We equip racks in which one 100G switch port feeds four servers at 25G each.
We need a breakout cable with one QSFP28 plug and four SFP28 plugs.

1. Volume is 100,000 cables a year, at a factory cost of 25 US dollars or less.
2. Length is 1 m from tip to tip, within 10%. It carries four lanes of 25.78 Gb/s each way, at 90 to 110 ohms.
3. QSFP28 end, to SFF-8661: 18.35 x 8.5 mm, 52.4 from cage face to tip, cage stop 4.2 behind the tip, latch shoulders 29.6 behind the stop, card 16.4 x 1.0 with 38 contacts. Outside the cage the plug's housing is at most 20 long, and nothing stands more than 3.4 above or 1.6 below the section. This cage has its own shielding fingers.
4. SFP28 ends, to SFF-8432: 13.55 x 8.55 mm, 47.5 to the tip, open underneath for the last 10.4, card tongue 9.2 x 1.0 with 20 contacts. The cage's sprung tongue latches over a catch 2.65 x 2.6 x 0.65. This cage has no fingers and stands up to 0.3 off the plug. Ports are 14.25 apart.
5. The shield is continuous from cage to cage.
6. Latched plugs hold a cable pull of 90 N (SFP) and 125 N (QSFP). They release with 30 N or less, one-handed, without tools, by a grip at least 50 mm behind the port.
7. Plugs go in and out live, and the host can read what is fitted. The cable draws at most 0.5 W.
8. Installed bends are 30 mm radius on a single branch and 55 mm on the common part.
9. Use is indoors and dry, at 0 to 70 °C. Cables are replaced, never repaired.
10. Mass is at most 300 g. It ships in a box of 260 x 260 x 45 mm.
11. Each plug has room for a 16 x 8 mm label, and each branch for a port mark.

We solder, mould, assemble and test in house. We buy from machine shops, extruders, board houses, die casters, platers, stampers, optics suppliers, spring makers and moulders.

---

**Copper all the way, with no joint in the middle**

The power limit decides the medium. Eight one-way lanes on 0.5 W leave 62 mW a lane for both ends together, too little for lasers and their drivers, and optics would also take most of the 25 dollars. At 1 m, plain copper pairs can do the work. The only powered electronics are a small identification memory and its few parts in each plug, together drawing under 30 mA at 3.3 V, or 0.1 W for the whole cable.

I could run one eight-pair cable to a junction and splice four thin cables to it. That adds 16 signal-wire splices a cable, 1.6 million a year, each a disturbance at 25 Gb/s. Instead four legs run unbroken from card to card. Each holds two 30 AWG pairs in a braid and is 4.6 mm across. Over the first 0.2 m or so they share a braided sleeve. Four round legs pack into 4.6 x 2.41 = 11.1 mm, so the sleeved trunk is 12. Thicker wire would lose less signal, but 6 mm legs would already make a 14.5 mm bundle, heavier and stiffer.

The splitter is then only a guide, a soft TPE block moulded over sleeve and legs. I set a service radius of five leg diameters, 23 mm, and 46 mm for the trunk.

**Fourteen shell pieces to a cable**

Each plug needs a conducting shell in two halves, so that a wired card can be laid in. With a latch cover on each SFP plug that makes 14 pieces a cable, 1.4 million a year. At two minutes each, machining would take 47,000 machine hours. Zinc die casting gives the posts, ramps, hooks and spring pockets straight from the tool, and nickel plating gives contact. It asks for draft, 0.6 degrees outside and 2 degrees in the cored rooms, and for gates on the rear block, outside the cage.

The SFP lid slides a tongue 1.6 mm under a bridge at the nose of the base. Two M1.6 thread-forming screws at the rear pass through cover and base and enter the lid by 2.7 mm. The tongue has 0.2 mm of play, so the seam seats the halves. The QSFP lid hooks under ledges in its base, and two steel rivets close the rear. Since nobody repairs the cable, rivets are acceptable.

**Letting go of the cage**

For the SFP catch I consider a retracting tooth on a rocker. It needs a pivot, and the 90 N would pass through it. A post cast on the base adds no piece. Its root covers 4.8 mm², so 90 N shears it at 90 / 4.8 = 19 MPa, low for zinc. Something must then lift the cage's tongue. The pull tab, one PA6 moulding, ends in two prongs beside the post. Heels on their inner faces climb 35 degree ramps in the base, and after 1.6 mm of travel the prongs stand 1.0 mm out, against a 0.65 mm post. The stroke is 2.5 mm, and the remainder takes up play and bending. Claws on the tab then meet the lid, so further pull draws out the plug.

Two springs return the tab. Each has 12 coils of 0.2 mm wire on a 1.3 mm mean diameter: 70,000 x 0.2⁴ / (8 x 1.3³ x 12) = 0.53 N/mm. Compressed 1.5 mm at home and 4.0 mm when pulled, the pair gives 1.6 and 4.2 N.

The QSFP cage has a flap on each side that snaps behind a shoulder. A U-shaped slider of 0.4 mm stainless steel runs in grooves in the plug's sides, and its out-turned tips wedge the flaps out as it moves back 2.5 mm. Plastic arms strong enough for this would take more of the 18.35 mm width. The blue tab is moulded over the slider's yoke. Its two springs give 3.1 N at home and 7.5 N pulled.

Fingers can't reach between plugs 14.25 mm apart, so both tabs end in a loop that opens 57 mm behind the port. The SFP loop is no wider than its plug, 13.55 mm. At 30 N the two sides of a loop, 3.6 mm² together, carry 8 MPa before bending.

**Cable pull and shield take the same road**

Cable pull must not reach the solder. At an SFP plug the braid is folded back over the jacket, 5.0 mm across, and a drawn brass sleeve with a 5.2 mm bore is crimped on it. The sleeve's flange sits in a groove of the shells. At the QSFP end four jackets are too bulky for the shell, so they stop inside the boot. The pairs go on through one brass ferrule, the four braids lie over it, and copper foil and a swaged brass ring bind them. The ferrule's flange takes the pull.

Sleeve and ring are pinched in oval seats, 0.08 mm lower and 0.25 mm wider than themselves, so braid and shells stay in contact while the seam can still close. The SFP cage has no fingers, so each SFP plug wears a gasket of 0.05 mm spring steel. Its fingers stand about 0.39 mm proud of the plug, more than the 0.3 mm gap.

The cards are 1.0 mm FR4, 26.7 mm long in the QSFP plug and 30.3 mm in the SFP, held with about 0.05 mm of play. TPE boots are moulded over the cable ends. Legs, braided sleeve, screws, foil, resin, marker bands and ties are bought in stock sizes.

**The order that the tab dictates**

The SFP tab's collar and strap form a closed ring round the leg, so the tabs go on first, with sleeve and marker bands. Then we strip the ends, fit sleeves, ferrule and ring, mould boots and splitter, solder and test the cards, write the memories and cure resin over the joints. In each SFP base we lay card and cable end, swing in the tab, hook in the lid, add springs and cover, drive the screws, stick on the label and push the gasket on from the nose. The QSFP plug is built in its lid: slider with tab, springs, cable end and card, then base, rivets and label. A last test, the coil and two ties finish it.

**Against the brief**

1. Cost: not costed; prices for castings, cable and cards, and our own labour, have to be added up against the 25 dollars before release. Unbroken legs, cast-in latch features and doing without optics serve it.
2. Length is set when the legs are cut, and is to be checked on the first build. Data rate and impedance: to be tested.
3. QSFP section 18.35 x 8.5, length 52.4, stop 52.4 - 48.2 = 4.2 behind the tip, shoulders 48.2 - 18.6 = 29.6 behind the stop, card 16.4 x 1.0: met as drawn. The housing is 18.5 long against 20: met. Above: the tab has 0.1 of play upward, and the slider can tip by 0.2 over its 37 mm, which lifts the loop's end, 66 mm behind the grooves, by 0.4 more. A tab drawn at 3.4 would pass the limit by up to 0.5, so its head stands at 3.2 and its strap at 2.8. At worst they reach 3.2 + 0.1 + 0.05 = 3.35 and 2.8 + 0.1 + 0.4 = 3.3, against 3.4. The 0.05 left at the head must also hold the tolerances of casting, bent yoke and moulding, so this isn't shown yet: they have to be summed and the head thinned to suit, then it is to be gauged with the slider tipped. Below: missed. Between the tab's strap and the lower limit there is 11.7 mm of height, too little for a 12 mm trunk even without a boot wall. The boot is 13.6 high and hangs 3.6 below the section, 2.0 too far, behind the block, where it can foul a port close underneath. Its crown lies only 0.1 under the strap, which can rub on it. The boot must take the legs two over two without their sleeve, 2 x 4.6 = 9.2 mm high, which leaves 2.5 mm under the strap for its walls and a gap; the sleeve must then end behind the loop, and how it is held there has to be worked out. The model below still has the deep boot, and I don't release it for tooling until it is changed.
4. SFP face 13.55 x 8.55, 47.5 to the tip, open below for 47.5 - 37.1 = 10.4, tongue 9.2 x 1.0, catch 2.65 x 2.6 x 0.65: met. Width behind the port is 13.55 against the 14.25 pitch: met.
5. Shield: to be tested.
6. Grip at 57 mm against 50, one hand, no tools: met. Holding 90 and 125 N, and release within 30 N: to be tested, as crimps, cage flaps and contacts all have a say. Warm, damp nylon will cost some prong lift; I estimate 0.9 mm remains.
7. Power, 0.1 W against 0.5: met. Live plugging and identity reading: to be tested. The cards in the model are still bare; their 38 and 20 contacts, the memories and their parts must be laid out first.
8. Bends: my service radii of 23 and 46 mm lie inside the 30 and 55 asked; to be tested.
9. Temperature: to be tested. Nothing is sealed against water, and a torn SFP tab means a new cable.
10. Mass: estimated at 150 to 260 g, to be weighed. The coil measures about 230 x 220 x 38 mm, in a box of 260 x 260 x 45: met. To get there the legs leave the splitter tighter than 23 mm while packed, so a long-stored cable needs a signal test; if it fails, the coil must be laid wider, for which the box has room.
11. Labels are 26 x 15.6 and 18.6 x 9 against 16 x 8, and each leg has an 11 mm band: met.

design.py (build123d, millimetres) builds the pieces and their assembly, and ends with product, the parts list, where each made piece names the folder of its shop programs. Its other words: bodies: what moves as one, the first standing still; joins: how the copies of a body hold; joints: a tree, each at 0 in the pose drawn; stops: copies that meet at the end of a range; followers: pushed along until they touch; springs: their two ends; cables: drawn only; order: each copy with the way it comes from, and how far; show: about six seconds of the product at work; in_place: wound, tied or threaded where it sits; limbs: a latch, tab or flap that bends as part of its piece; yearly: how many are made in a year; spec: the ratings, loads, sizes and flows of such a product; tools: tool points with their payload. Part 1 of 2:

FILE: design.py
"""Passive QSFP28 to 4 x SFP28 breakout cable, 1 m, coiled under two ties with all plugs belly up.

Each plug has its own frame: x toward the nose from the face of the rear block, z up from the belly.
"""
from math import pi, radians, tan

from build123d import *


DRAFT, CORE_DRAFT, EDGE_R, POCKET_R = 0.6, 2, 0.45, 0.4
FIT, RUN = 0.05, 0.15  # play a side, of seats and of slides
LEG_D, TRUNK_D = 4.6, 12
WIRE_D, DRAIN_D = 0.7, 0.25  # 30 AWG, insulated and bare
CARD_Z, CARD_T, FINGER_PITCH = 2.25, 1, 0.8
CARD_TOP = CARD_Z + CARD_T
CARD_ROOF = CARD_TOP + FIT
FLOOR, LABEL_T, LABEL_R, STRAP_T, STRAP_R, RING_RIM = 0.9, 0.1, 0.8, 1.2, 0.5, 1.6
STROKE, SPRING_D = 2.5, 1.5  # of all five tabs
S_SPRING_WIRE, S_SPRING_L, S_SPRING_FREE, S_SPRING_COILS = 0.2, 5.9, 7.4, 12  # a pair gives 1.6 N at home and 4.2 N pulled
Q_SPRING_WIRE, Q_SPRING_L, Q_SPRING_FREE, Q_SPRING_COILS = 0.25, 9, 10.8, 20  # a pair gives 3.1 N at home and 7.5 N pulled
BRASS_T, BRASS_R, SEAT_SQUEEZE, SEAT_RELIEF = 0.4, 0.8, 0.08, 0.25  # the shells are drawn shut on sleeve and ring
RESIN_L, RESIN_T, SOLDER_L, SOLDER_T, JOINT = 4.5, 1.1, 3, 0.45, 2.6  # JOINT: from a card's rear edge to its wire pads

# SFP module face, SFF-8432
S_W, S_H, S_L, S_BAY_X, S_BAY_W, S_CARD_EDGE, S_TONGUE_W = 13.55, 8.55, 47.5, 37.1, 11.9, 44.3, 9.2
POST_X, POST_L, POST_W, POST_H = 2.5, 2.65, 2.6, 0.65
# SFP shells
S_REAR, S_TOP, S_SEAM, S_SEAT, S_COVER, S_AXIS = -11, 10, 5.3, -0.4, -2, 4.7
S_NECK, S_RECESS, S_LAND_W = 8.2, 0.1, 7.9
S_SKIRT, S_BRIDGE_X, S_NOSE_BREAK = 1.3, 44, 0.8
S_BRIDGE_Z, S_BAY_ROOF, S_HOOK_L, S_HOOK_PLAY = 7.45, 6.2, 1.6, 0.2  # the lid's tongue has play under the bridge, so that the seam alone seats the shells
S_ROOM_W, S_ROOF, S_WALL_X, S_LATCH_FLOOR = 9.8, 7.6, 35.2, 2.5
S_CARD_REAR, S_CARD_STEP, S_CARD_W = 14, 34.5, 11.2
SCREW_D, SCREW_L, SCREW_HEAD, SCREW_RIM, SCREW_PITCH, SCREW_HOLE = 1.6, 10, 3, 0.3, 0.35, 1.8
SCREWS = [(-5, -4.9), (-5, 4.9)]
SCREW_PILOT, PILOT_DEPTH, PIP_D, PIP_H, PIPS = 1.45, 3.5, 1.2, 0.7, [(-8.6, -4.9), (-8.6, 4.9)]
CHEVRON_X, CHEVRON_PITCH, CHEVRON_W, CHEVRON_SWEEP = -4.5, 2.25, 6, 1.4
S_LABEL = (19.4, 18.6, 9)  # middle, length, width
# SFP latch
CHANNEL_W, CHANNEL_FLOOR, CHANNEL_ROOF, SPRING_SEAT = 6.4, 0.7, -1.15, -10.2
STEM_W, STEM_Z, BAR_L, S_SPRING_Y, S_SPRING_Z = 2.9, CHANNEL_ROOF + 2 * FIT, 1.1, 2.35, -0.15
BAR_X = SPRING_SEAT + S_SPRING_L
PRONG_Y, PRONG_W, PRONG_T, PRONG_TIP = 2.25, 1.4, 0.6, 4.8
HEEL_L, HEEL_H, RAMP_ANGLE, PRONG_ROOT_W = 0.5, 1.1, 35, 2.55  # the heels lift the prongs' tips past the post early in the stroke, and then dwell on the grooves' floors
COLLAR_X, WINDOW_W, GUSSET_R = -13.3, 9.8, 5
RAIL_W, RAIL_ROOT_Z, RAIL_TIP_Z, RAIL_TOP, CLAW_L, CLAW_TOP, CLAW_STOP = 1.1, 5.6, 6.4, 8.4, 1.1, 9.25, -10.3
RAIL_Y, CLAW_X = (WINDOW_W + RAIL_W) / 2, CLAW_STOP + STROKE
SKID_REAR, SKID_FRONT, SKID_W = -18.5, -14.5, 2
S_STRAP = [(COLLAR_X, S_W / 2), (-24, S_W / 2), (-28, 4.6), (-42, 3.4), (-58, 3.6)]
S_RING = [(-70, S_W / 2), (-60, 4.4)]  # middle and radius of the loop's two ends
# SFP gasket
GASKET_T, GASKET_R, GASKET_END, GASKET_LIP = 0.05, 0.4, 8.1, 4.1
CLASP_Y, CLASP_BOTTOM, CLASP_TOP = S_W / 2 - S_RECESS + GASKET_T / 2, S_RECESS - GASKET_T / 2, S_H - S_RECESS + GASKET_T / 2
BARB_ROOT, BARB_X, BARB_W, BARB_H, BARB_SLIT = 5.9, 6.2, 1.2, 0.3, 0.4
FINGER_ROOT, FINGER_BEND, FINGER_CREST, FINGER_TIP, FINGER_BOW, FINGER_W, FINGER_STEP = 5.2, 4.9, 2.7, 0.15, 0.45, 2.05, 2.55
# SFP cable entry
CRIMP_BORE, CRIMP_END, CRIMP_X, FLANGE_D, FLANGE_FLATS = 5.2, -18.2, -2.8, 8.6, 6.4  # the bore takes the jacket with its braid folded back, 5.0
CRIMP_D = CRIMP_BORE + 2 * BRASS_T
WAIST = [(-16, 0), (-15.4, 0.25), (-12.6, 0.25), (-12, 0)]  # x and depth of the crimp, which lies behind the shells' seat
S_BOOT_END, S_BOOT_D, S_BOOT_END_D, S_BOOT_CORE = -32, 7.8, 6.8, 5.8
GROOVE_X, GROOVE_PITCH, GROOVE_W, GROOVE_WEB = -29.5, 3.4, 1, 2

# QSFP module face, SFF-8661
Q_W, Q_H, Q_L, Q_STOP, Q_CARD_W = 18.35, 8.5, 52.4, 48.2, 16.4
Q_SHOULDER, Q_CARD_EDGE, Q_LIP_END = Q_STOP - 29.6, Q_STOP + 2.5, Q_STOP + 2
Q_STOP_W, Q_STOP_Z, KEY_L, KEY_W = 16.15, 7, 16.5, 2.2
ARM_LOW, ARM_HIGH, TIP_HIGH, TIP_L = 1.45, 6.95, 5.4, 2.2
SIGHT_D, SIGHTS = 1.4, [(49.2, -6), (49.2, 6)]  # holes over the fingers
# QSFP shells
Q_REAR, Q_BELLY, Q_TOP, Q_SEAM, Q_MOUTH, Q_MOUTH_ROOF, Q_LIP_W = -18.5, -1.5, 11.3, 3, 44.5, 5.8, 13.2
Q_LIP_T = 0.65
Q_LEAD, Q_BLOCK_BREAK = 0.4, 0.6  # chamfers of the nose and of the rear block
Q_ROOM_W, Q_ROOF, Q_WALL_X, Q_THROAT_W, Q_THROAT_END, Q_CARD_REAR, Q_AXIS = 14, 6.3, 43, 11.6, 0.4, 24, 4.4
Q_SOLDER_ROOM_W, Q_SOLDER_ROOM_L = 14.8, 9  # keeps the zinc off the outer wire pads
HOOK_Y, HOOK_W, HOOK_X, HOOK_L, HOOK_NOSE, HOOK_LOW, HOOK_HIGH = 7.8, 1, 41.3, 1.2, 0.8, 0.7, 1.5
HOOK_FRONT, NOTCH_X, NOTCH_Y, NOTCH_R = HOOK_X + HOOK_L, HOOK_X - 0.3, HOOK_Y - HOOK_W / 2 - 0.2, 0.5
RIVET_D, RIVET_HOLE, RIVET_HEAD, RIVET_HEAD_H, RIVET_TAIL = 1.6, 1.7, 2.6, 0.6, 2.4
RIVETS = [(-13.6, -6), (-13.6, 6)]
Q_LABEL = (18.6, 26, 15.6)
# QSFP latch
SLIDER_T, SLIDER_R, SLIDER_REAR, YOKE_X = 0.4, 0.4, -19, -16.2
Q_RECESS, ARM_GROOVE = SLIDER_T + 2 * FIT, SLIDER_T + FIT + RUN
ARM_Y, YOKE_Z = Q_W / 2 - Q_RECESS / 2, Q_TOP - Q_RECESS / 2
ARM_BOTTOM, ARM_TOP, TIP_BOTTOM, TIP_TOP = ARM_LOW + 2 * FIT, ARM_HIGH - 2 * FIT, Q_SEAM + 2 * FIT, TIP_HIGH - 2 * FIT
DIP_START, DIP_X, DIP, TIP_Y = 12.5, 18.3, 1.05, 9  # the dip lies under the end of the cage's flap, which then bites 0.7 of the shoulder
ARM_END = DIP_X - SLIDER_T  # the arm narrows to its tip clear of the bend
ARM_PATH = [(SLIDER_REAR, ARM_Y), (DIP_START, ARM_Y), (DIP_X, ARM_Y - DIP), (Q_SHOULDER + TIP_L - RUN, TIP_Y)]
SHOULDER_BREAK = 0.2  # lets a lifted flap ride over the shoulder
LUG_X, LUG_L, LUG_Y, LUG_RELIEF, LUG_STOP_L, Q_SPRING_Y, PEG_L, PEG_W = -2.6, 2, 6.7, 0.5, 1.5, 7.65, 1, 0.7
LUG_STOP_REAR, Q_SPRING_SEAT = LUG_X - STROKE - LUG_STOP_L, LUG_X - Q_SPRING_L
LUG_Z, LUG_KNEE = ARM_TOP - SLIDER_T / 2, ARM_TOP - SLIDER_T - SLIDER_R - LUG_RELIEF / 2
TANG_L, TANG_HOLE, TANG_HOLES = 4.5, 1.5, [(-21.3, -3.5), (-21.3, 3.5)]
Q_TAB_TOP, Q_STRAP_TOP, Q_TAB_HEAD, Q_TAB_W, CHEEK_Z, CHEEK_T, Q_HEAD_T = 11.7, 11.3, -26, 19, 6.1, 1.7, 1.45  # the strap lies lower than the head, as a tipped slider lifts the loop
Q_STRAP = [(Q_TAB_HEAD, Q_TAB_W / 2), (-34, 4.5), (-59, 4.5)]
Q_RING = [(-73, 9), (-61, 5.5)]
# QSFP cable entry
Q_BOOT_END, Q_BARREL_X, Q_COLLAR_X, Q_BOOT_W, Q_BOOT_H, Q_BOOT_AXIS = -50, -23.5, -19.7, 15, 13.6, 3.2
Q_NECK_D, Q_FLANGE_X, Q_FLANGE_T, Q_FLANGE_W, JACKET_END = 10, -17.15, 1.8, 13.6, -28
FERRULE_BORE, FERRULE_X, FERRULE_FLANGE, FOIL_T, CRIMP_RING_L = 6.4, -10.4, 10, 0.3, 4
FERRULE_D, CRIMP_RING_X = FERRULE_BORE + 2 * BRASS_T, Q_FLANGE_X + Q_FLANGE_T
BUNDLE_D = FERRULE_D + 2 * FOIL_T
CRIMP_RING_D = BUNDLE_D + 2 * BRASS_T

# Splitter: x, width, thickness, edge radius
SPLITTER = [(0, 14.4, 14.4, 4.5), (12, 17, 14.4, 4), (24, 25.5, 14, 3.2), (35.5, 33.5, 13, 2.5)]
SPLITTER_END, SPLITTER_RIM_R = (51, 31, 9, 2), 0.6
GATE_LAND = 4  # a flat for the gate at the widest place
OUTLETS = [12, 4, -4, -12]
SLEEVE_DEPTH, SLEEVE_SPREAD, FAN_END = 10, 3.8, 44
CARRIERS, BRAID_D, BRAID_LAY = 14, 1.1, 50
BAND_L, BAND_T, TIE_W, TIE_T, TIE_RIB, TIE_RIB_PITCH = 11, 0.25, 13, 1.2, 0.3, 1


def pose(x, y, z, heading, pitch=0, roll=180):
    return Pos(x, y, z) * Rot(Z=heading) * Rot(Y=pitch) * Rot(X=roll)


# The coil, as packed: the legs leave the splitter tighter than their service radius of 23
QSFP = pose(-97, 48, 11.25, 93, 2)
SFPS = [pose(51.5, 65, 10, 109.5), pose(71, 63, 10.3, 100.5, 2.1), pose(90, 67.5, 10, 90), pose(105.5, 49, 11.2, 75.5, 3.2)]
SPLIT = pose(20, -88, 16.5, 46.5, 0, 54)
LEFT_TIE, RIGHT_TIE = pose(-89.5, -26, 12.5, -85.5, roll=0), pose(67.5, -35.5, 18, 68.5, 4, 0)
TRUNK_SLOT, LEFT_SLOTS = (-5, -1), [(7.5, 2), (3, 4), (3.5, -1.5), (8, -3)]
FIRST_SLOTS, LAST_SLOTS = [(5, 6.5), (3.5, 2), (1.5, -2.5), (0, -7.5)], [(0.5, 8), (-3.5, 5.5), (-3, -4), (-4.5, 1)]
TRUNK = [(-79, -66.5, 13.5), (-52.5, -89.5, 12.5), (-19, -98, 11.5)]
BACK = [[(60.5, -0.5, 16.5), (37.5, 47, 14.5), (-18, 65.5, 11), (-63.5, 31.5, 10.5)],
        [(57, -1.5, 11), (39.5, 50, 2.5), (-18, 70.5, 9.5), (-66.5, 34, 16.5)],
        [(66.5, 1, 15.5), (37.5, 46.5, 6.5), (-18, 66, 3), (-65.5, 33, 5.5)],
        [(68.5, 1, 10), (42, 52, 9.5), (-17, 57.5, 7), (-61.5, 29.5, 4.5)]]
FRONT = [[(-62.5, -67, 20.5), (-18.5, -90.5, 28)], [(-66, -70.5, 20.5), (-19, -96, 27)],
         [(-65, -69, 10), (-18.5, -92.5, 20)], [(-62, -67, 15), (-19, -100, 22.5)]]
BANDS = [pose(35, -80.5, 32.5, 34.5), pose(33.5, -89, 35, 32.5), pose(45.5, -81, 22.5, 45.5, 5), pose(44.5, -81, 28.5, 45.5, 5)]

# Lanes, plus and minus pad: what the QSFP sends reaches an SFP's receive pads, and the other way round
Q_SEND, Q_RECEIVE = [(36, 37), (3, 2), (33, 34), (6, 5)], [(17, 18), (22, 21), (14, 15), (25, 24)]
S_RECEIVE, S_SEND = (13, 12), (18, 19)
Q_DRAINS, S_DRAINS = (4, 7, 13, 16, 23, 26, 32, 35), (11, 20)


def finger(pin, row):
    """Place across the card and side (1 top, -1 bottom) of a finger. The rows are half a pitch apart."""
    middle = row / 2 + 0.25
    return ((middle - pin) * FINGER_PITCH, -1) if pin <= row else ((pin - row - middle) * FINGER_PITCH, 1)


def qsfp_finger(pin):
    return finger(pin, 19)  # staggered the same way as the SFP's


def sfp_finger(pin):
    return finger(pin, 10)


def block(x0, x1, width, z0, z1, draft=0, y=0, corner=0, edge=0):
    """A block that rises from z0 to z1 and narrows by its draft; corner rounds it in plan, edge along its far face (all round, with a corner)."""
    with BuildPart() as part:
        with BuildSketch(Plane(((x0 + x1) / 2, y, z0), (1, 0, 0), (0, 0, z1 - z0))) as plan:
            Rectangle(x1 - x0, width)
            if corner:
                fillet(plan.vertices(), corner)
        extrude(amount=abs(z1 - z0), taper=draft)
        if edge:
            rim = part.edges().group_by(Axis.Z)[-1 if z1 > z0 else 0]
            fillet(rim if corner else rim.filter_by(Axis.X), edge)
    return part.part


def pocket(x0, x1, width, z0, z1):
    """A cored room of a die casting."""
    return block(x0, x1, width, z0, z1, CORE_DRAFT, corner=POCKET_R + 0.4, edge=POCKET_R)


def profile(points, width, y=0):
    """An outline in x and z, extruded across the plug."""
    with BuildPart() as part:
        with BuildSketch(Plane.XZ.offset(-y)):
            with BuildLine():
                Polyline(*points, close=True)
            make_face()
        extrude(amount=width / 2, both=True)
    return part.part


def plate(points, z0, z1):
    """An outline in x and y, extruded from z0 to z1."""
    with BuildPart() as part:
        with BuildSketch(Plane.XY.offset(z0)):
            Polygon(*points, align=None)
        extrude(amount=z1 - z0, dir=(0, 0, 1))
    return part.part


def rod(x0, x1, d, z=0):
    return Solid.make_cylinder(d / 2, x1 - x0, Plane((x0, 0, z), z_dir=(1, 0, 0)))


def seat(x0, x1, d, z, seam):
    """A round seat in a pair of shells, opened out straight to their seam."""
    return block(x0, x1, d, seam, z) + rod(x0, x1, d, z)


def clamp_seat(x0, x1, d, z, seam):
    """An oval seat: it flattens a brass ring of diameter d, and leaves it room to spread, so that the seam shuts."""
    with BuildPart() as part:
        with BuildSketch(Plane.YZ.offset(x0)), Locations((0, z)):
            Ellipse((d + SEAT_RELIEF) / 2, (d - SEAT_SQUEEZE) / 2)
        extrude(amount=x1 - x0)
        add(block(x0, x1, d + SEAT_RELIEF, seam, z))
    return part.part


def bent(plane, points, thickness, radius, width):
    """A strip of sheet along a middle line."""
    with BuildPart() as part:
        with BuildSketch(plane):
            with BuildLine():
                FilletPolyline(*points, radius=radius + thickness / 2)
            trace(line_width=thickness)
        extrude(amount=width)
    return part.part


def hull(circles):
    """The outline that a taut band takes round circles (u, v, radius)."""
    with BuildSketch() as outline:
        for u, v, radius in circles:
            with Locations((u, v)):
                Circle(radius)
        make_hull()
    return outline.sketch


def strap(edge, ring, top):
    with BuildPart() as part:
        with BuildSketch(Plane.XY.offset(top - STRAP_T)) as plan:
            Polygon(*edge, *[(x, -y) for x, y in reversed(edge)], align=None)
            add(hull([(x, 0, r) for x, r in ring]))
            fillet(plan.vertices().filter_by_position(Axis.X, edge[-1][0] - 1, edge[0][0] - 1), 5)
            add(hull([(x, 0, r - RING_RIM) for x, r in ring]), mode=Mode.SUBTRACT)
        extrude(amount=STRAP_T)
        fillet(part.edges().group_by(Axis.Z)[0].filter_by(lambda rim: rim.center().X < edge[0][0] - FIT), STRAP_R)
    return part.part


def label_recess(label):
    x, length, width = label
    return block(x - length / 2 - RUN, x + length / 2 + RUN, width + 2 * RUN, 0, LABEL_T, corner=LABEL_R + RUN)


def sfp_outside(top):
    """The solid outside of the lid (top) or of the base, with the neck that the gasket clasps."""
    face, rear, sink, end = (S_H, S_TOP, -S_RECESS, S_BRIDGE_X - FIT) if top else (0, S_SEAT, S_RECESS, S_L)
    with BuildPart() as part:
        add(block(S_REAR, 0, S_W, S_SEAM, rear, DRAFT, edge=EDGE_R * top))
        add(block(-1, S_NECK + 1, S_W - 2 * S_RECESS, S_SEAM, face + sink, DRAFT, edge=EDGE_R))
        add(block(S_NECK, end, S_W, S_SEAM, face, DRAFT, edge=EDGE_R))
    return part.part


def sfp_rooms(top):
    """What both SFP shells leave free: card room, wire passage, and the seat of the crimp sleeve."""
    flat = S_AXIS + (FLANGE_FLATS / 2 + FIT) * (1 if top else -1)
    return [pocket(S_NECK + 1, S_WALL_X, S_ROOM_W, S_SEAM, S_ROOF if top else FLOOR),
            pocket(CRIMP_X, S_NECK + 3, CHANNEL_W - 0.2, S_SEAM, S_ROOF - 0.1 if top else S_LATCH_FLOOR),
            pocket(CRIMP_X - BRASS_R - 0.2, -1, CRIMP_D + 1, S_SEAM, flat),
            block(CRIMP_X - RUN, CRIMP_X + 1.1, FLANGE_D + 0.4, S_SEAM, flat, CORE_DRAFT, corner=POCKET_R),
            clamp_seat(S_REAR - 1, CRIMP_X, CRIMP_D, S_AXIS, S_SEAM)]


def sfp_bay():
    """Room for the host's connector."""
    return block(S_BAY_X, S_L + 1, S_BAY_W + RUN, 0, S_BRIDGE_Z, DRAFT)


def heel(gap):
    """Side view of the heel under a prong, or with a gap, of its pocket and ramp."""
    x, z = PRONG_TIP - HEEL_L, CHANNEL_FLOOR if gap else PRONG_T
    return [(x - HEEL_H / tan(radians(RAMP_ANGLE)), z), (x, z + HEEL_H), (PRONG_TIP + gap, z + HEEL_H), (PRONG_TIP + gap, z)]

def make_sfp_base():
    groove_w = CHANNEL_W - 2 * PRONG_Y
    with BuildPart() as part:
        add(sfp_outside(False))
        add(block(-1, S_NECK + 1, S_LAND_W, 1, 0))
        for side in (-1, 1):
            add(block(BARB_X - RUN, S_NECK, BARB_W + 2 * RUN, 0, CLASP_BOTTOM + BARB_H + RUN, y=side * (GASKET_LIP + BARB_W / 2)), mode=Mode.SUBTRACT)
        # Nose: skirts beside the connector bay, and the bridge that the lid hooks under
        add(block(S_BRIDGE_X, S_L, S_W, S_SEAM, S_H, DRAFT, edge=EDGE_R))
        add(sfp_bay(), mode=Mode.SUBTRACT)
        add(profile([(S_BAY_X - 0.8, 0), (S_BAY_X + 0.2, S_SKIRT), (S_L - S_NOSE_BREAK, S_SKIRT), (S_L, S_SKIRT + S_NOSE_BREAK), (S_L, 0)], S_W + 1), mode=Mode.SUBTRACT)
        add(profile([(S_L - S_NOSE_BREAK / 2, S_H), (S_L, S_H - S_NOSE_BREAK / 2), (S_L, S_H)], S_W + 1), mode=Mode.SUBTRACT)
        # Rooms, and the rebate that holds the card by its rear edge, sides and shoulders
        add(sfp_rooms(False), mode=Mode.SUBTRACT)
        add(block(S_CARD_REAR - 1.5 * FIT, S_CARD_STEP + 1.5 * FIT, S_CARD_W + 3 * FIT, S_SEAM, CARD_Z, DRAFT), mode=Mode.SUBTRACT)
        add(block(S_CARD_STEP, S_WALL_X, S_TONGUE_W + 1, S_SEAM, CARD_Z, DRAFT), mode=Mode.SUBTRACT)
        add(block(S_WALL_X - 1, S_BAY_X + 1, S_TONGUE_W + 2 * RUN, S_SEAM, CARD_Z - RUN, DRAFT), mode=Mode.SUBTRACT)
        # Latch: channel, prong grooves with their ramps, and the post
        add(stem_groove(), mode=Mode.SUBTRACT)
        add(block(SPRING_SEAT, 0, CHANNEL_W, S_SEAT, CHANNEL_FLOOR), mode=Mode.SUBTRACT)
        for y in (-PRONG_Y, PRONG_Y):
            add(block(0, PRONG_TIP + RUN, groove_w, S_SEAT, CHANNEL_FLOOR, y=y), mode=Mode.SUBTRACT)
            add(profile(heel(RUN), groove_w, y), mode=Mode.SUBTRACT)
        with BuildSketch():
            Polygon((POST_X, -POST_W / 2), (POST_X + 0.6, -POST_W / 2), (POST_X + POST_L, -0.3), (POST_X + POST_L, 0.3), (POST_X + 0.6, POST_W / 2), (POST_X, POST_W / 2), align=None)
        extrude(amount=-POST_H)
        add(profile([(POST_X + 1.2, -POST_H), (POST_X + POST_L, 0), (POST_X + POST_L, -POST_H)], POST_W), mode=Mode.SUBTRACT)
        add(label_recess(S_LABEL), mode=Mode.SUBTRACT)
        with Locations(*SCREWS):
            Hole(SCREW_HOLE / 2)
        with Locations(*[(x, y, S_SEAT) for x, y in PIPS]):
            Hole(PIP_D / 2 + FIT, PIP_H + RUN)
    return part.part


def make_sfp_lid():
    with BuildPart() as part:
        add(sfp_outside(True))
        add(sfp_rooms(True), mode=Mode.SUBTRACT)
        add(block(S_BAY_X, S_L, S_BAY_W, S_SEAM, S_BAY_ROOF), mode=Mode.SUBTRACT)
        add(block(S_BRIDGE_X - 1, S_BRIDGE_X + S_HOOK_L, S_BAY_W - 2 * RUN, S_BAY_ROOF, S_BRIDGE_Z - S_HOOK_PLAY))
        for side in (-1, 1):
            # A rib keeps the card in its rebate; the tab's claw runs in a pocket, whose rear wall ends the stroke
            add(block(S_CARD_REAR + 1, S_CARD_STEP - 1, (S_CARD_W - S_ROOM_W) / 2, S_SEAM, CARD_ROOF, y=side * (S_CARD_W + S_ROOM_W) / 4))
            add(block(CLAW_STOP - FIT, CLAW_X + CLAW_L + RUN, RAIL_W + 2 * RUN, S_SEAM, CLAW_TOP + 2 * FIT, DRAFT, side * RAIL_Y), mode=Mode.SUBTRACT)
            add(block(S_REAR - 1, CLAW_X, RAIL_W + 2 * RUN, S_SEAM, RAIL_TOP + RUN, DRAFT, side * RAIL_Y), mode=Mode.SUBTRACT)
        # A wall shuts the nose above the card
        add(block(S_WALL_X, S_BAY_X, S_TONGUE_W, S_SEAM, CARD_ROOF + RUN, CORE_DRAFT))
        with Locations(*[(x, y, S_SEAM) for x, y in SCREWS]):
            Hole(SCREW_PILOT / 2, PILOT_DEPTH)
    return part.part


def stem_groove():
    return block(S_REAR, BAR_X, STEM_W + 2 * RUN, CHANNEL_FLOOR, CHANNEL_ROOF)


def make_latch_cover():
    with BuildPart() as part:
        add(block(S_REAR, 0, S_W - 0.1, S_SEAT, S_COVER, DRAFT, edge=0.2))
        add([block(SPRING_SEAT, 1, CHANNEL_W, S_SEAT, CHANNEL_ROOF), stem_groove()], mode=Mode.SUBTRACT)
        with BuildSketch(Plane.XY.offset(S_SEAT)), Locations(*PIPS):
            Circle(PIP_D / 2)
        extrude(amount=PIP_H, taper=CORE_DRAFT)
        with BuildSketch(Plane.XY.offset(S_COVER)):
            with Locations((CHEVRON_X, 0)), GridLocations(CHEVRON_PITCH, 0, 3, 1):
                Polygon((0.25, 0), (0.25 - CHEVRON_SWEEP, CHEVRON_W / 2), (-0.25 - CHEVRON_SWEEP, CHEVRON_W / 2), (-0.25, 0),
                        (-0.25 - CHEVRON_SWEEP, -CHEVRON_W / 2), (0.25 - CHEVRON_SWEEP, -CHEVRON_W / 2), align=None)
        extrude(amount=0.15, mode=Mode.SUBTRACT)
        with Locations(*[Location((x, y, S_COVER + SCREW_RIM - 2 * FIT), (180, 0, 0)) for x, y in SCREWS]):
            CounterSinkHole(SCREW_HOLE / 2, SCREW_HEAD / 2 + 2 * FIT, counter_sink_angle=90)
    return part.part


def collar_window():
    """The opening for the boot; it runs out through the strap's side, so the mould needs no slide."""
    return block(COLLAR_X, PRONG_TIP + 1, WINDOW_W, S_TOP, PRONG_T, DRAFT)


def make_sfp_tab():
    cheek, strap_z = (S_W - WINDOW_W) / 2, S_TOP - STRAP_T
    with BuildPart() as part:
        for side in (-1, 1):
            add(block(COLLAR_X - GUSSET_R, COLLAR_X + 1, cheek, S_TOP, strap_z - GUSSET_R, DRAFT, side * (S_W - cheek) / 2))
        with Locations(Location((COLLAR_X - GUSSET_R + 0.3, 0, strap_z - GUSSET_R + 0.1), (90, 0, 0))):
            Cylinder(GUSSET_R, S_W + 1, mode=Mode.SUBTRACT)
        add(block(COLLAR_X, S_REAR - 2 * FIT, S_W, S_TOP, S_COVER, DRAFT, edge=EDGE_R))
        add(collar_window(), mode=Mode.SUBTRACT)
        add(strap(S_STRAP, S_RING, S_TOP))
        # Two rails in the lid and a skid on the crimp sleeve keep the collar upright; the claws on the rails take the full pull in line with the strap
        tip = CLAW_X + CLAW_L
        rail = [(S_REAR - 1, RAIL_ROOT_Z), (S_REAR, RAIL_ROOT_Z), (tip, RAIL_TIP_Z), (tip, CLAW_TOP), (CLAW_X, CLAW_TOP), (CLAW_X, RAIL_TOP), (S_REAR - 1, RAIL_TOP)]
        add([profile(rail, RAIL_W, y) for y in (-RAIL_Y, RAIL_Y)])
        add(block(SKID_REAR, SKID_FRONT, SKID_W, strap_z, S_AXIS + CRIMP_D / 2 + FIT, CORE_DRAFT, corner=0.5))
        # Home stop, stem, crossbar and prongs, which widen to their roots and so bend evenly
        add(block(S_REAR - 1, S_REAR, CHANNEL_W, PRONG_T, STEM_Z))
        add(block(S_REAR - 1, BAR_X, STEM_W, PRONG_T, STEM_Z))
        add(block(BAR_X, BAR_X + BAR_L, CHANNEL_W - 2 * RUN, PRONG_T, STEM_Z))
        root, inner, outer = BAR_X + BAR_L, PRONG_Y - PRONG_W / 2, PRONG_Y + PRONG_W / 2
        prong = [(root, outer), (root, outer - PRONG_ROOT_W), (-2 * RUN, inner), (PRONG_TIP, inner), (PRONG_TIP, outer)]
        for side in (-1, 1):
            add(plate([(x, side * y) for x, y in prong], 0, PRONG_T))
            add(profile(heel(0), PRONG_W, side * PRONG_Y))
    return part.part


def finger_seats():
    """Where the gasket's fingers stand: y, z of the sheet's middle, and the turn about x that faces outward."""
    return ([(k * FINGER_STEP, CLASP_TOP, 90) for k in range(-2, 3)]
            + [(side * CLASP_Y, S_H / 2 + k * FINGER_STEP, 90 - 90 * side) for side in (-1, 1) for k in (-1, 0, 1)]
            + [(side * (GASKET_LIP + FINGER_W / 2), CLASP_BOTTOM, -90) for side in (-1, 1)])


def make_gasket():
    half = [(CLASP_Y, CLASP_TOP), (CLASP_Y, CLASP_BOTTOM), (GASKET_LIP, CLASP_BOTTOM)]
    bow = [(FINGER_ROOT + 0.3, 0), (FINGER_BEND, 0), (FINGER_CREST, FINGER_BOW), (FINGER_TIP, 0)]
    barb = [(BARB_ROOT, CLASP_BOTTOM), (BARB_X, CLASP_BOTTOM), (GASKET_END, CLASP_BOTTOM + BARB_H)]
    with BuildPart() as part:
        add(bent(Plane.YZ.offset(FINGER_ROOT), [(-y, z) for y, z in reversed(half)] + half, GASKET_T, GASKET_R, GASKET_END - FINGER_ROOT))
        with Locations(*[Location((0, y, z), (turn, 0, 0)) for y, z, turn in finger_seats()]):
            add(bent(Plane.XY.offset(-FINGER_W / 2), bow, GASKET_T, GASKET_R, FINGER_W))
        # A barb at each end springs into its pocket in the base
        add(block(BARB_ROOT, GASKET_END, 2 * (GASKET_LIP + BARB_W + BARB_SLIT), -1, 1), mode=Mode.SUBTRACT)
        for offset in (GASKET_LIP, -GASKET_LIP - BARB_W):
            add(bent(Plane.XZ.offset(offset), barb, GASKET_T, GASKET_R, BARB_W))
    return part.part


def eyelet(bore, length, flange, waist=()):
    """A drawn brass tube along z, with the back of its flange at 0; waist gives z and depth of a crimp."""
    r = (bore + BRASS_T) / 2
    with BuildPart() as part:
        with BuildSketch(Plane.XZ):
            with BuildLine():
                FilletPolyline((r, -length), *[(r - depth, z) for z, depth in waist], (r, BRASS_T / 2), (flange / 2, BRASS_T / 2), radius=BRASS_R + BRASS_T / 2)
            trace(line_width=BRASS_T)
        revolve(axis=Axis.Z)
    return part.part


def make_crimp_sleeve(waist=WAIST):
    """As crimped on the braid, over the jacket that cushions the pairs."""
    with BuildPart() as part:
        add(eyelet(CRIMP_BORE, CRIMP_X - CRIMP_END, FLANGE_D, [(x - CRIMP_X, depth) for x, depth in waist]))
        Box(FLANGE_FLATS, FLANGE_D + 1, -2 * CRIMP_END, mode=Mode.INTERSECT)
    return part.part


def sfp_boot_bore():
    """The jacket and the crimped sleeve."""
    rear, front, r = S_BOOT_END - 20, S_REAR + 20, CRIMP_D / 2
    with BuildPart() as part:
        with BuildSketch():
            Polygon((rear, 0), (rear, LEG_D / 2), (CRIMP_END, LEG_D / 2), (CRIMP_END, r), *[(x, r - depth) for x, depth in WAIST], (front, r), (front, 0), align=None)
        revolve(axis=Axis.X)
    return part.part


def make_sfp_boot():
    with BuildPart() as part:
        with BuildSketch():
            Polygon((S_BOOT_END, 0), (S_REAR, 0), (S_REAR, S_BOOT_D / 2), (S_BOOT_END + 0.4, S_BOOT_END_D / 2), (S_BOOT_END, S_BOOT_END_D / 2 - 0.4), align=None)
        revolve(axis=Axis.X)
        # Four flex grooves, whose webs stand crosswise in turn
        for k in range(4):
            x = GROOVE_X + k * GROOVE_PITCH
            with BuildPart(mode=Mode.SUBTRACT):
                with BuildSketch(Plane.YZ.offset(x)):
                    Circle(S_BOOT_D)
                    Circle(S_BOOT_CORE / 2, mode=Mode.SUBTRACT)
                    Rectangle(3 * S_BOOT_D, GROOVE_WEB, rotation=90 * k, mode=Mode.SUBTRACT)
                extrude(amount=GROOVE_W / 2, both=True)
        # A slot bares the sleeve for the tab's skid
        add(block(SKID_REAR - STROKE - RUN, SKID_FRONT + RUN, SKID_W + 4 * RUN, S_BOOT_D / 2, 0, CORE_DRAFT), mode=Mode.SUBTRACT)
        add(sfp_boot_bore(), mode=Mode.SUBTRACT)
    return part.part


def make_sfp_card():
    with BuildPart() as part:
        with BuildSketch() as plan:
            with Locations((S_CARD_REAR, 0)):
                Rectangle(S_CARD_STEP - S_CARD_REAR, S_CARD_W, align=(Align.MIN, Align.CENTER))
                Rectangle(S_CARD_EDGE - S_CARD_REAR, S_TONGUE_W, align=(Align.MIN, Align.CENTER))
            fillet([v for v in plan.vertices() if S_CARD_REAR + 1 < v.X < S_WALL_X and abs(v.Y) < S_CARD_W / 2 - 0.1], 0.5)
        extrude(amount=CARD_T)
    return part.part


def qsfp_outside(top):
    """The solid outside of the lid (top) or of the base, chamfered where it leads into the cage."""
    rear, inward = (Q_TOP, -1) if top else (Q_BELLY, 1)
    with BuildPart() as part:
        add(block(-1, Q_L if top else Q_MOUTH, Q_W, Q_SEAM, Q_H if top else 0, DRAFT, edge=EDGE_R))
        chamfer(part.faces().sort_by(Axis.X)[-1].edges().filter_by(lambda rim: abs(rim.center().Z - Q_SEAM) > FIT), Q_LEAD)
        add(block(YOKE_X + 2 * FIT if top else Q_REAR, 0, Q_W, Q_SEAM, rear, DRAFT, edge=EDGE_R))
        add(profile([(-Q_BLOCK_BREAK, rear), (0, rear), (0, rear + inward * Q_BLOCK_BREAK)], Q_W + 1), mode=Mode.SUBTRACT)
        if top:
            add(block(Q_REAR, YOKE_X + 1, Q_W - 2 * ARM_GROOVE, Q_SEAM, Q_TOP - Q_RECESS - RUN, DRAFT, edge=EDGE_R))
    return part.part


def qsfp_rooms(top):
    """What both QSFP shells leave free: card room and rebate, the throat, the seats of boot, crimp ring and ferrule, and the grooves of the slider's arms."""
    way = 1 if top else -1
    flat, arm, roof = Q_AXIS + way * (Q_NECK_D / 2 + 2 * FIT), ARM_HIGH if top else ARM_LOW, Q_ROOF if top else FLOOR
    rooms = [pocket(Q_THROAT_END, Q_WALL_X, Q_ROOM_W, Q_SEAM, roof),
             pocket(Q_CARD_REAR, Q_CARD_REAR + Q_SOLDER_ROOM_L, Q_SOLDER_ROOM_W, Q_SEAM, roof),
             pocket(FERRULE_X + 1.8, -1.2, Q_THROAT_W, Q_SEAM, flat),
             pocket(FERRULE_X + 4, Q_THROAT_END + 2, Q_THROAT_W - 0.4, Q_SEAM, roof - way * 0.1),
             block(Q_FLANGE_X - RUN, CRIMP_RING_X + RUN, Q_FLANGE_W + 4 * RUN, Q_SEAM, flat, 1, corner=POCKET_R),
             seat(Q_REAR - 1, Q_FLANGE_X + 1, Q_NECK_D, Q_AXIS, Q_SEAM),
             clamp_seat(CRIMP_RING_X, FERRULE_X + 3, CRIMP_RING_D, Q_AXIS, Q_SEAM),
             seat(FERRULE_X - FIT, FERRULE_X + BRASS_T + 2 * RUN, FERRULE_FLANGE + 2 * RUN, Q_AXIS, Q_SEAM),
             block(Q_CARD_REAR - FIT, Q_L + 1, Q_CARD_W + 2 * FIT, Q_SEAM, CARD_ROOF if top else CARD_Z),
             block(Q_WALL_X - 1, Q_L + 1, Q_ROOM_W, Q_SEAM, CARD_TOP + 0.35 if top else CARD_Z - 0.25)]
    ramp = [(Q_SHOULDER - 2 * SHOULDER_BREAK, Q_W / 2 - 2 * SHOULDER_BREAK), (Q_SHOULDER + 2 * SHOULDER_BREAK, Q_W / 2), (Q_SHOULDER - 2 * SHOULDER_BREAK, Q_W / 2)]
    for side in (-1, 1):
        rooms += [block(YOKE_X + 2 * FIT if top else Q_REAR - 1, Q_SHOULDER, 2 * ARM_GROOVE + 0.1 * top, Q_SEAM, arm, DRAFT * top, side * Q_W / 2),
                  block(DIP_START - STROKE - 0.5, Q_SHOULDER, 2 * (Q_RECESS + DIP), Q_SEAM, arm, DRAFT * top, side * Q_W / 2),
                  plate([(x, side * y) for x, y in ramp], Q_SEAM, arm)]
    return rooms


def hook_window(side):
    return block(HOOK_FRONT + 2 * FIT, HOOK_FRONT + HOOK_NOSE + RUN, HOOK_W + 2 * FIT, 0, HOOK_HIGH, y=side * HOOK_Y)


def make_qsfp_base():
    with BuildPart() as part:
        add(qsfp_outside(False))
        add(block(Q_MOUTH - 1, Q_LIP_END, Q_LIP_W, Q_LIP_T, 0, corner=0.8))
        add(profile([(Q_LIP_END - 2 * Q_LEAD, 0), (Q_LIP_END, Q_LEAD - FIT), (Q_LIP_END, 0)], Q_W), mode=Mode.SUBTRACT)
        add(qsfp_rooms(False), mode=Mode.SUBTRACT)
        # Seam and rebate fall away ahead of the hooks, so the base rocks on them and draws them tight as it shuts
        for z, width in ((Q_SEAM, Q_W + 1), (CARD_Z, Q_CARD_W + 2 * FIT)):
            add(profile([(HOOK_FRONT, z), (Q_MOUTH, z - RUN), (Q_MOUTH, z)], width), mode=Mode.SUBTRACT)
        for side in (-1, 1):
            # A rib closes the lid's spring trough
            add(block(Q_SPRING_SEAT + 2 * RUN, LUG_X, SPRING_D - RUN, Q_SEAM, LUG_Z - SPRING_D / 2 - 2 * FIT, DRAFT, side * Q_SPRING_Y))
            # Pocket for the lid's hook, and the window under its ledge
            add(block(HOOK_X - HOOK_NOSE - 2 * RUN, HOOK_FRONT + 2 * FIT, 2 * (HOOK_W + FIT), Q_SEAM, HOOK_LOW - 2 * FIT, y=side * (HOOK_Y - HOOK_W / 2)), mode=Mode.SUBTRACT)
            add(hook_window(side), mode=Mode.SUBTRACT)
        add(label_recess(Q_LABEL), mode=Mode.SUBTRACT)
        with Locations(*[Location((x, y, Q_BELLY), (180, 0, 0)) for x, y in RIVETS]):
            CounterSinkHole(RIVET_HOLE / 2, RIVET_TAIL / 2, counter_sink_angle=90)
    return part.part

def make_qsfp_lid():
    outside = qsfp_outside(True)
    with BuildPart() as part:
        add(outside)
        add(qsfp_rooms(True), mode=Mode.SUBTRACT)
        # Nose: open for the connector below, the cage's stop and key above
        add(profile([(Q_MOUTH, Q_SEAM), (Q_MOUTH, Q_MOUTH_ROOF), (Q_L - 0.6, Q_MOUTH_ROOF), (Q_L, Q_MOUTH_ROOF + 0.5), (Q_L, Q_SEAM)], Q_W + 1), mode=Mode.SUBTRACT)
        add(block(Q_STOP, Q_L + 1, Q_STOP_W, Q_H, Q_STOP_Z), mode=Mode.SUBTRACT)
        add(block(Q_STOP - KEY_L, Q_L + 1, 2 * KEY_W, Q_H, Q_STOP_Z, y=-Q_W / 2), mode=Mode.SUBTRACT)
        add(profile([(Q_STOP - 2 * RUN, Q_H), (Q_STOP, Q_H - 2 * RUN), (Q_STOP, Q_H)], Q_STOP_W), mode=Mode.SUBTRACT)
        with Locations(*SIGHTS):
            Hole(SIGHT_D / 2)
        toe, trough = HOOK_FRONT + HOOK_NOSE, (Q_SPRING_SEAT - FIT, LUG_X + LUG_L + FIT)
        hook = [(HOOK_X, CARD_ROOF), (HOOK_X, HOOK_LOW), (toe, HOOK_LOW), (toe, HOOK_HIGH - RUN), (toe - 2 * RUN, HOOK_HIGH), (HOOK_FRONT, HOOK_HIGH), (HOOK_FRONT, CARD_ROOF)]
        for side in (-1, 1):
            add(block(Q_SHOULDER - 1, Q_SHOULDER + TIP_L, 2 * (Q_RECESS + DIP), Q_SEAM, TIP_HIGH, y=side * Q_W / 2), mode=Mode.SUBTRACT)
            # Spring trough, open to the arm's groove. The stop beside it meets the root of the lug, so the pull stays in the plane of the arm
            add(block(*trough, SPRING_D + 2 * RUN, Q_SEAM, LUG_Z + SPRING_D / 2 + 2 * FIT, DRAFT, side * Q_SPRING_Y), mode=Mode.SUBTRACT)
            add(block(*trough, 2 * (Q_W / 2 - LUG_Y + RUN), Q_SEAM, ARM_HIGH, DRAFT, side * Q_W / 2), mode=Mode.SUBTRACT)
            add(outside & block(LUG_STOP_REAR, LUG_X - STROKE, 2 * (ARM_GROOVE + 2 * FIT), LUG_Z + SPRING_D, LUG_KNEE + RUN, y=side * Q_W / 2))
            # Hook, and the rib behind it that locates the card by its notch
            add(profile(hook, HOOK_W, side * HOOK_Y))
            add(block(NOTCH_X + FIT, HOOK_X, HOOK_W - 2 * RUN, CARD_ROOF, CARD_Z, y=side * (HOOK_Y + RUN)))
        with Locations(*[(x, y, Q_TOP) for x, y in RIVETS]):
            Hole(RIVET_HEAD / 2 + 2 * FIT, RIVET_HEAD_H)
        with BuildSketch(Plane.XY.offset(Q_SEAM)), Locations(*RIVETS):
            Circle(RIVET_HOLE / 2 + 2 * FIT)
        extrude(amount=Q_TOP - Q_SEAM, taper=DRAFT, mode=Mode.SUBTRACT)
    return part.part


def make_slider():
    with BuildPart() as part:
        # One arm: it dips behind the shoulder for the cage's flap, and its narrow tip ramps out again
        add(bent(Plane.XY.offset(ARM_BOTTOM), ARM_PATH, SLIDER_T, SLIDER_R, ARM_TOP - ARM_BOTTOM))
        add([block(ARM_END, Q_L, Q_W + 1, ARM_BOTTOM, TIP_BOTTOM), block(ARM_END, Q_L, Q_W + 1, TIP_TOP, ARM_TOP)], mode=Mode.SUBTRACT)
        # Spring lug between two reliefs, of which the rear one spans the lid's stop; its peg centres the spring
        add(block(LUG_STOP_REAR - LUG_RELIEF, LUG_X + LUG_L + LUG_RELIEF, Q_W + 1, LUG_KNEE, ARM_TOP), mode=Mode.SUBTRACT)
        add(bent(Plane.YZ.offset(LUG_X), [(ARM_Y, LUG_KNEE), (ARM_Y, LUG_Z), (LUG_Y, LUG_Z)], SLIDER_T, SLIDER_R, LUG_L))
        add(block(LUG_X - PEG_L, LUG_X + 1, PEG_W, ARM_TOP - SLIDER_T, ARM_TOP, y=Q_SPRING_Y, corner=SLIDER_T / 2))
        # Half the yoke, which runs on into the tab as a channel, keyed by two holes
        add(bent(Plane.YZ.offset(SLIDER_REAR - TANG_L), [(ARM_Y, ARM_TOP), (ARM_Y, YOKE_Z), (0, YOKE_Z)], SLIDER_T, SLIDER_R, YOKE_X - SLIDER_REAR + TANG_L))
        mirror(about=Plane.XZ)
        with Locations(*TANG_HOLES):
            Hole(TANG_HOLE / 2)
    return part.part


def make_qsfp_tab():
    floor = Q_TAB_TOP - Q_HEAD_T
    with BuildPart() as part:
        for side in (-1, 1):
            add(block(Q_TAB_HEAD, SLIDER_REAR, CHEEK_T, Q_TAB_TOP, CHEEK_Z, DRAFT, side * (Q_TAB_W - CHEEK_T) / 2))
        add(profile([(Q_TAB_HEAD, floor), (SLIDER_REAR - TANG_L - 0.5, CHEEK_Z), (Q_TAB_HEAD, CHEEK_Z)], Q_TAB_W + 1), mode=Mode.SUBTRACT)
        add(block(Q_TAB_HEAD, SLIDER_REAR, Q_TAB_W, Q_TAB_TOP, floor))
        add(strap(Q_STRAP, Q_RING, Q_STRAP_TOP))
        add(make_slider(), mode=Mode.SUBTRACT)
    return part.part


def qsfp_boot_bore():
    """The sleeved legs, and from the end of their jackets the bare pairs in their braids."""
    with BuildPart() as part:
        for x, d, z in ((JACKET_END, TRUNK_D, Q_BOOT_AXIS), (Q_COLLAR_X - 1, BUNDLE_D, Q_AXIS)):
            with BuildSketch(Plane.YZ.offset(x)), Locations((0, z)):
                Circle(d / 2)
        loft()
        add([rod(Q_BOOT_END - 20, JACKET_END, TRUNK_D, Q_BOOT_AXIS), rod(Q_COLLAR_X - 1, CRIMP_RING_X + 20, BUNDLE_D, Q_AXIS)])
    return part.part


def make_qsfp_boot():
    with BuildPart() as part:
        with BuildSketch(Plane.YZ.offset(Q_BOOT_END)), Locations((0, Q_BOOT_AXIS)):
            SlotOverall(Q_BOOT_W, Q_BOOT_H)
        extrude(amount=Q_BARREL_X - Q_BOOT_END)
        with BuildSketch(Plane.YZ.offset(Q_BARREL_X)), Locations((0, Q_AXIS - 0.3)):
            RectangleRounded(Q_BOOT_W, Q_NECK_D + 1.6, 2)
        extrude(amount=Q_COLLAR_X - Q_BARREL_X)
        with BuildSketch(Plane.YZ.offset(Q_FLANGE_X)), Locations((0, Q_AXIS)):
            RectangleRounded(Q_FLANGE_W, Q_NECK_D, 1)
        extrude(amount=Q_FLANGE_T)
        add(rod(Q_COLLAR_X, Q_FLANGE_X, Q_NECK_D - 2 * FIT, Q_AXIS))
        add(qsfp_boot_bore(), mode=Mode.SUBTRACT)
    return part.part


def make_ferrule():
    """The pairs run through it and the four braids over it; its flange takes the cable's pull into the shells."""
    return eyelet(FERRULE_BORE, FERRULE_X - Q_FLANGE_X, FERRULE_FLANGE)


def make_crimp_ring():
    """As swaged round on the braids."""
    return make_tube(CRIMP_RING_D, BUNDLE_D, CRIMP_RING_L)


def make_qsfp_card():
    with BuildPart() as part:
        with BuildSketch() as plan:
            with Locations((Q_CARD_REAR, 0)):
                Rectangle(Q_CARD_EDGE - Q_CARD_REAR, Q_CARD_W, align=(Align.MIN, Align.CENTER))
            for side in (-1, 1):
                with Locations((NOTCH_X, side * Q_CARD_W / 2)):
                    RectangleRounded(HOOK_L + HOOK_NOSE + 0.6, Q_CARD_W - 2 * NOTCH_Y, NOTCH_R, align=(Align.MIN, Align.CENTER), mode=Mode.SUBTRACT)
        extrude(amount=CARD_T)
    return part.part


def make_rivet():
    """As set, with the underside of the head at 0."""
    end, flare = Q_BELLY - Q_TOP + RIVET_HEAD_H, (RIVET_TAIL - RIVET_D) / 2
    with BuildPart() as part:
        with BuildSketch(Plane.XZ) as half:
            Polygon((0, end + 0.25), (0.5, end), (RIVET_TAIL / 2, end), (RIVET_D / 2, end + flare), (RIVET_D / 2, 0), (RIVET_HEAD / 2, 0), (RIVET_HEAD / 2, RIVET_HEAD_H), (0, RIVET_HEAD_H), align=None)
            fillet(half.vertices().group_by(Axis.X)[-1].sort_by(Axis.Y)[-1], 0.25)
        revolve(axis=Axis.Z)
    return part.part


def fan(leg):
    """A leg's way through the splitter: the four stand in a diamond in the sleeve and leave in a row."""
    y, z = [(SLEEVE_SPREAD, 0), (0, -SLEEVE_SPREAD), (0, SLEEVE_SPREAD), (-SLEEVE_SPREAD, 0)][leg]
    return (SLEEVE_DEPTH, y, z), (FAN_END, OUTLETS[leg], 0), (SPLITTER_END[0], OUTLETS[leg], 0)


def splitter_bores():
    with BuildPart() as part:
        add(rod(-20, SLEEVE_DEPTH, 2 * SLEEVE_SPREAD + LEG_D + 0.2))
        for leg in range(4):
            start, straight, _ = fan(leg)
            with BuildLine():
                Spline(start, straight, tangents=[(1, 0, 0), (1, 0, 0)])
                Line(straight, Vector(straight) + (30, 0, 0))
            with BuildSketch(Plane(start, z_dir=(1, 0, 0))):
                Circle(LEG_D / 2)
            sweep()
    return part.part


def make_splitter():
    with BuildPart() as part:
        land = (SPLITTER[-1][0] + GATE_LAND, *SPLITTER[-1][1:])
        for rows in (SPLITTER, (SPLITTER[-1], land), (land, SPLITTER_END)):
            for x, width, thickness, radius in rows:
                with BuildSketch(Plane.YZ.offset(x)):
                    RectangleRounded(width, thickness, radius)
            loft()
        fillet(part.edges().group_by(Axis.X)[0] + part.edges().group_by(Axis.X)[-1], SPLITTER_RIM_R)
        add(splitter_bores(), mode=Mode.SUBTRACT)
    return part.part


def make_label(label):
    x, length, width = label
    return block(x - length / 2, x + length / 2, width, 0, LABEL_T, corner=LABEL_R)


def make_tube(outside, inside, length):
    """Springs, foil wrap, crimp ring and marker bands, along z from 0."""
    with BuildPart() as part:
        with BuildSketch():
            Circle(outside / 2)
            Circle(inside / 2, mode=Mode.SUBTRACT)
        extrude(amount=length)
    return part.part


def make_spring():
    return make_tube(SPRING_D, SPRING_D - 2 * S_SPRING_WIRE, S_SPRING_L)


def make_slider_spring():
    return make_tube(SPRING_D, SPRING_D - 2 * Q_SPRING_WIRE, Q_SPRING_L)


def make_screw():
    """With the head of ISO 7046, whose top is at 0."""
    with BuildPart() as part:
        with BuildSketch(Plane.XZ):
            Polygon((0, -SCREW_L), (SCREW_D / 2, -SCREW_L), (SCREW_D / 2, (SCREW_D - SCREW_HEAD) / 2 - SCREW_RIM), (SCREW_HEAD / 2, -SCREW_RIM), (SCREW_HEAD / 2, 0), (0, 0), align=None)
        revolve(axis=Axis.Z)
        with PolarLocations(0, 2, 45, 180):
            add(profile([(-0.85, 0), (-0.2, -0.85), (0.2, -0.85), (0.85, 0)], 0.4), mode=Mode.SUBTRACT)
    return part.part


def make_resin(width):
    """Cured over a row of solder joints."""
    with BuildPart() as part:
        with BuildSketch():
            RectangleRounded(RESIN_L, width, 1)
        extrude(amount=RESIN_T)
        fillet(part.edges().group_by(Axis.Z)[-1], 0.5)
        Box(SOLDER_L, width, 2 * SOLDER_T, mode=Mode.SUBTRACT)
    return part.part


def make_tie(strands, tail=()):
    """A ribbed hook-and-loop strap, wound tight round strands (y, z, diameter)."""
    inside = hull([(y, z, d / 2) for y, z, d in strands])
    rim = inside.wire()
    count = 2 * round((rim.length + 2 * pi * TIE_T) / TIE_RIB_PITCH)
    outer = rim.offset_2d(TIE_T)
    ribs = [outer @ (k / count) + (outer % (k / count)).cross(Vector(0, 0, 1)) * TIE_RIB * (k % 2) for k in range(count)]
    with BuildPart() as part:
        with BuildSketch(Plane.YZ):
            Polygon(*ribs, align=None)
            if tail:
                with BuildLine():
                    ThreePointArc(*tail)
                trace(line_width=TIE_T)
            add(inside, mode=Mode.SUBTRACT)
        extrude(amount=TIE_W / 2, both=True)
    return part.part


def at(place, *point):
    return tuple((place * Pos(*point)).position)


def way(place, *direction):
    return tuple(Vector(at(place, *direction)) - place.position)


def gate(place, *point, toward=1):
    """A point that a cable passes along the x axis of a place."""
    return at(place, *point), way(place, toward, 0, 0)


def through_tie(tie, slot):
    return [gate(tie, x, *slot) for x in (-3, 3)]


def course(stations):
    """Gives each bare point the direction between its neighbours."""
    points = [Vector(s[0] if len(s) == 2 else s) for s in stations]
    return [s if len(s) == 2 else (s, tuple(((points[k + 1] - points[k]).normalized() + (points[k] - points[k - 1]).normalized()).normalized())) for k, s in enumerate(stations)]


def cable(d, finish, stations):
    return {"d": d, "finish": finish, "through": [["frame", *station] for station in course(stations)]}


SLEEVE = course([gate(QSFP, JACKET_END, 0, Q_BOOT_AXIS, toward=-1), gate(QSFP, Q_BOOT_END, 0, Q_BOOT_AXIS, toward=-1),
                 *through_tie(LEFT_TIE, TRUNK_SLOT), *TRUNK, gate(SPLIT, 0, 0, 0), gate(SPLIT, SLEEVE_DEPTH, 0, 0)])


def braid():
    """The sleeve's carriers, half of them laid to the right and half to the left."""
    path = Spline(*[point for point, _ in SLEEVE[1:-1]], tangents=[direction for _, direction in SLEEVE[1:-1]])
    steps = round(path.length / BRAID_LAY * 5)
    frames = [Plane(path @ (k / steps), Vector(0, 0, 1).cross(path % (k / steps)), path % (k / steps)).location for k in range(steps + 1)]
    radius, advance = (TRUNK_D - BRAID_D) / 2, BRAID_LAY / (2 * pi)
    return [cable(BRAID_D, "black plastic", [(at(turned := frame * Rot(Z=360 * (c / CARRIERS + hand * k / 5)), radius, 0, 0), way(turned, 0, hand * radius, advance)) for k, frame in enumerate(frames)])
            for hand in (-1, 1) for c in range(CARRIERS)]


def leg_cable(k):
    """One twinax leg: down the sleeve, through the splitter, once round the coil and into its SFP plug."""
    across = Vector(0, LEG_D * 0.71, 0).rotate(Axis.X, 45 - 90 * (0, 1, 3, 2)[k])
    sleeved = [(tuple(Vector(p) + Vector(0, 0, 1).cross(Vector(d)) * across.Y + (0, 0, across.Z)), d) for p, d in SLEEVE[:-2]]
    return cable(LEG_D, "black rubber", [
        *sleeved, *[gate(SPLIT, *p) for p in fan(k)], *through_tie(RIGHT_TIE, FIRST_SLOTS[k]), *BACK[k], *through_tie(LEFT_TIE, LEFT_SLOTS[k]),
        *FRONT[k], gate(BANDS[k], 0, 0, 0), *through_tie(RIGHT_TIE, LAST_SLOTS[k]), gate(SFPS[k], S_BOOT_END, 0, S_AXIS), gate(SFPS[k], CRIMP_X, 0, S_AXIS)])
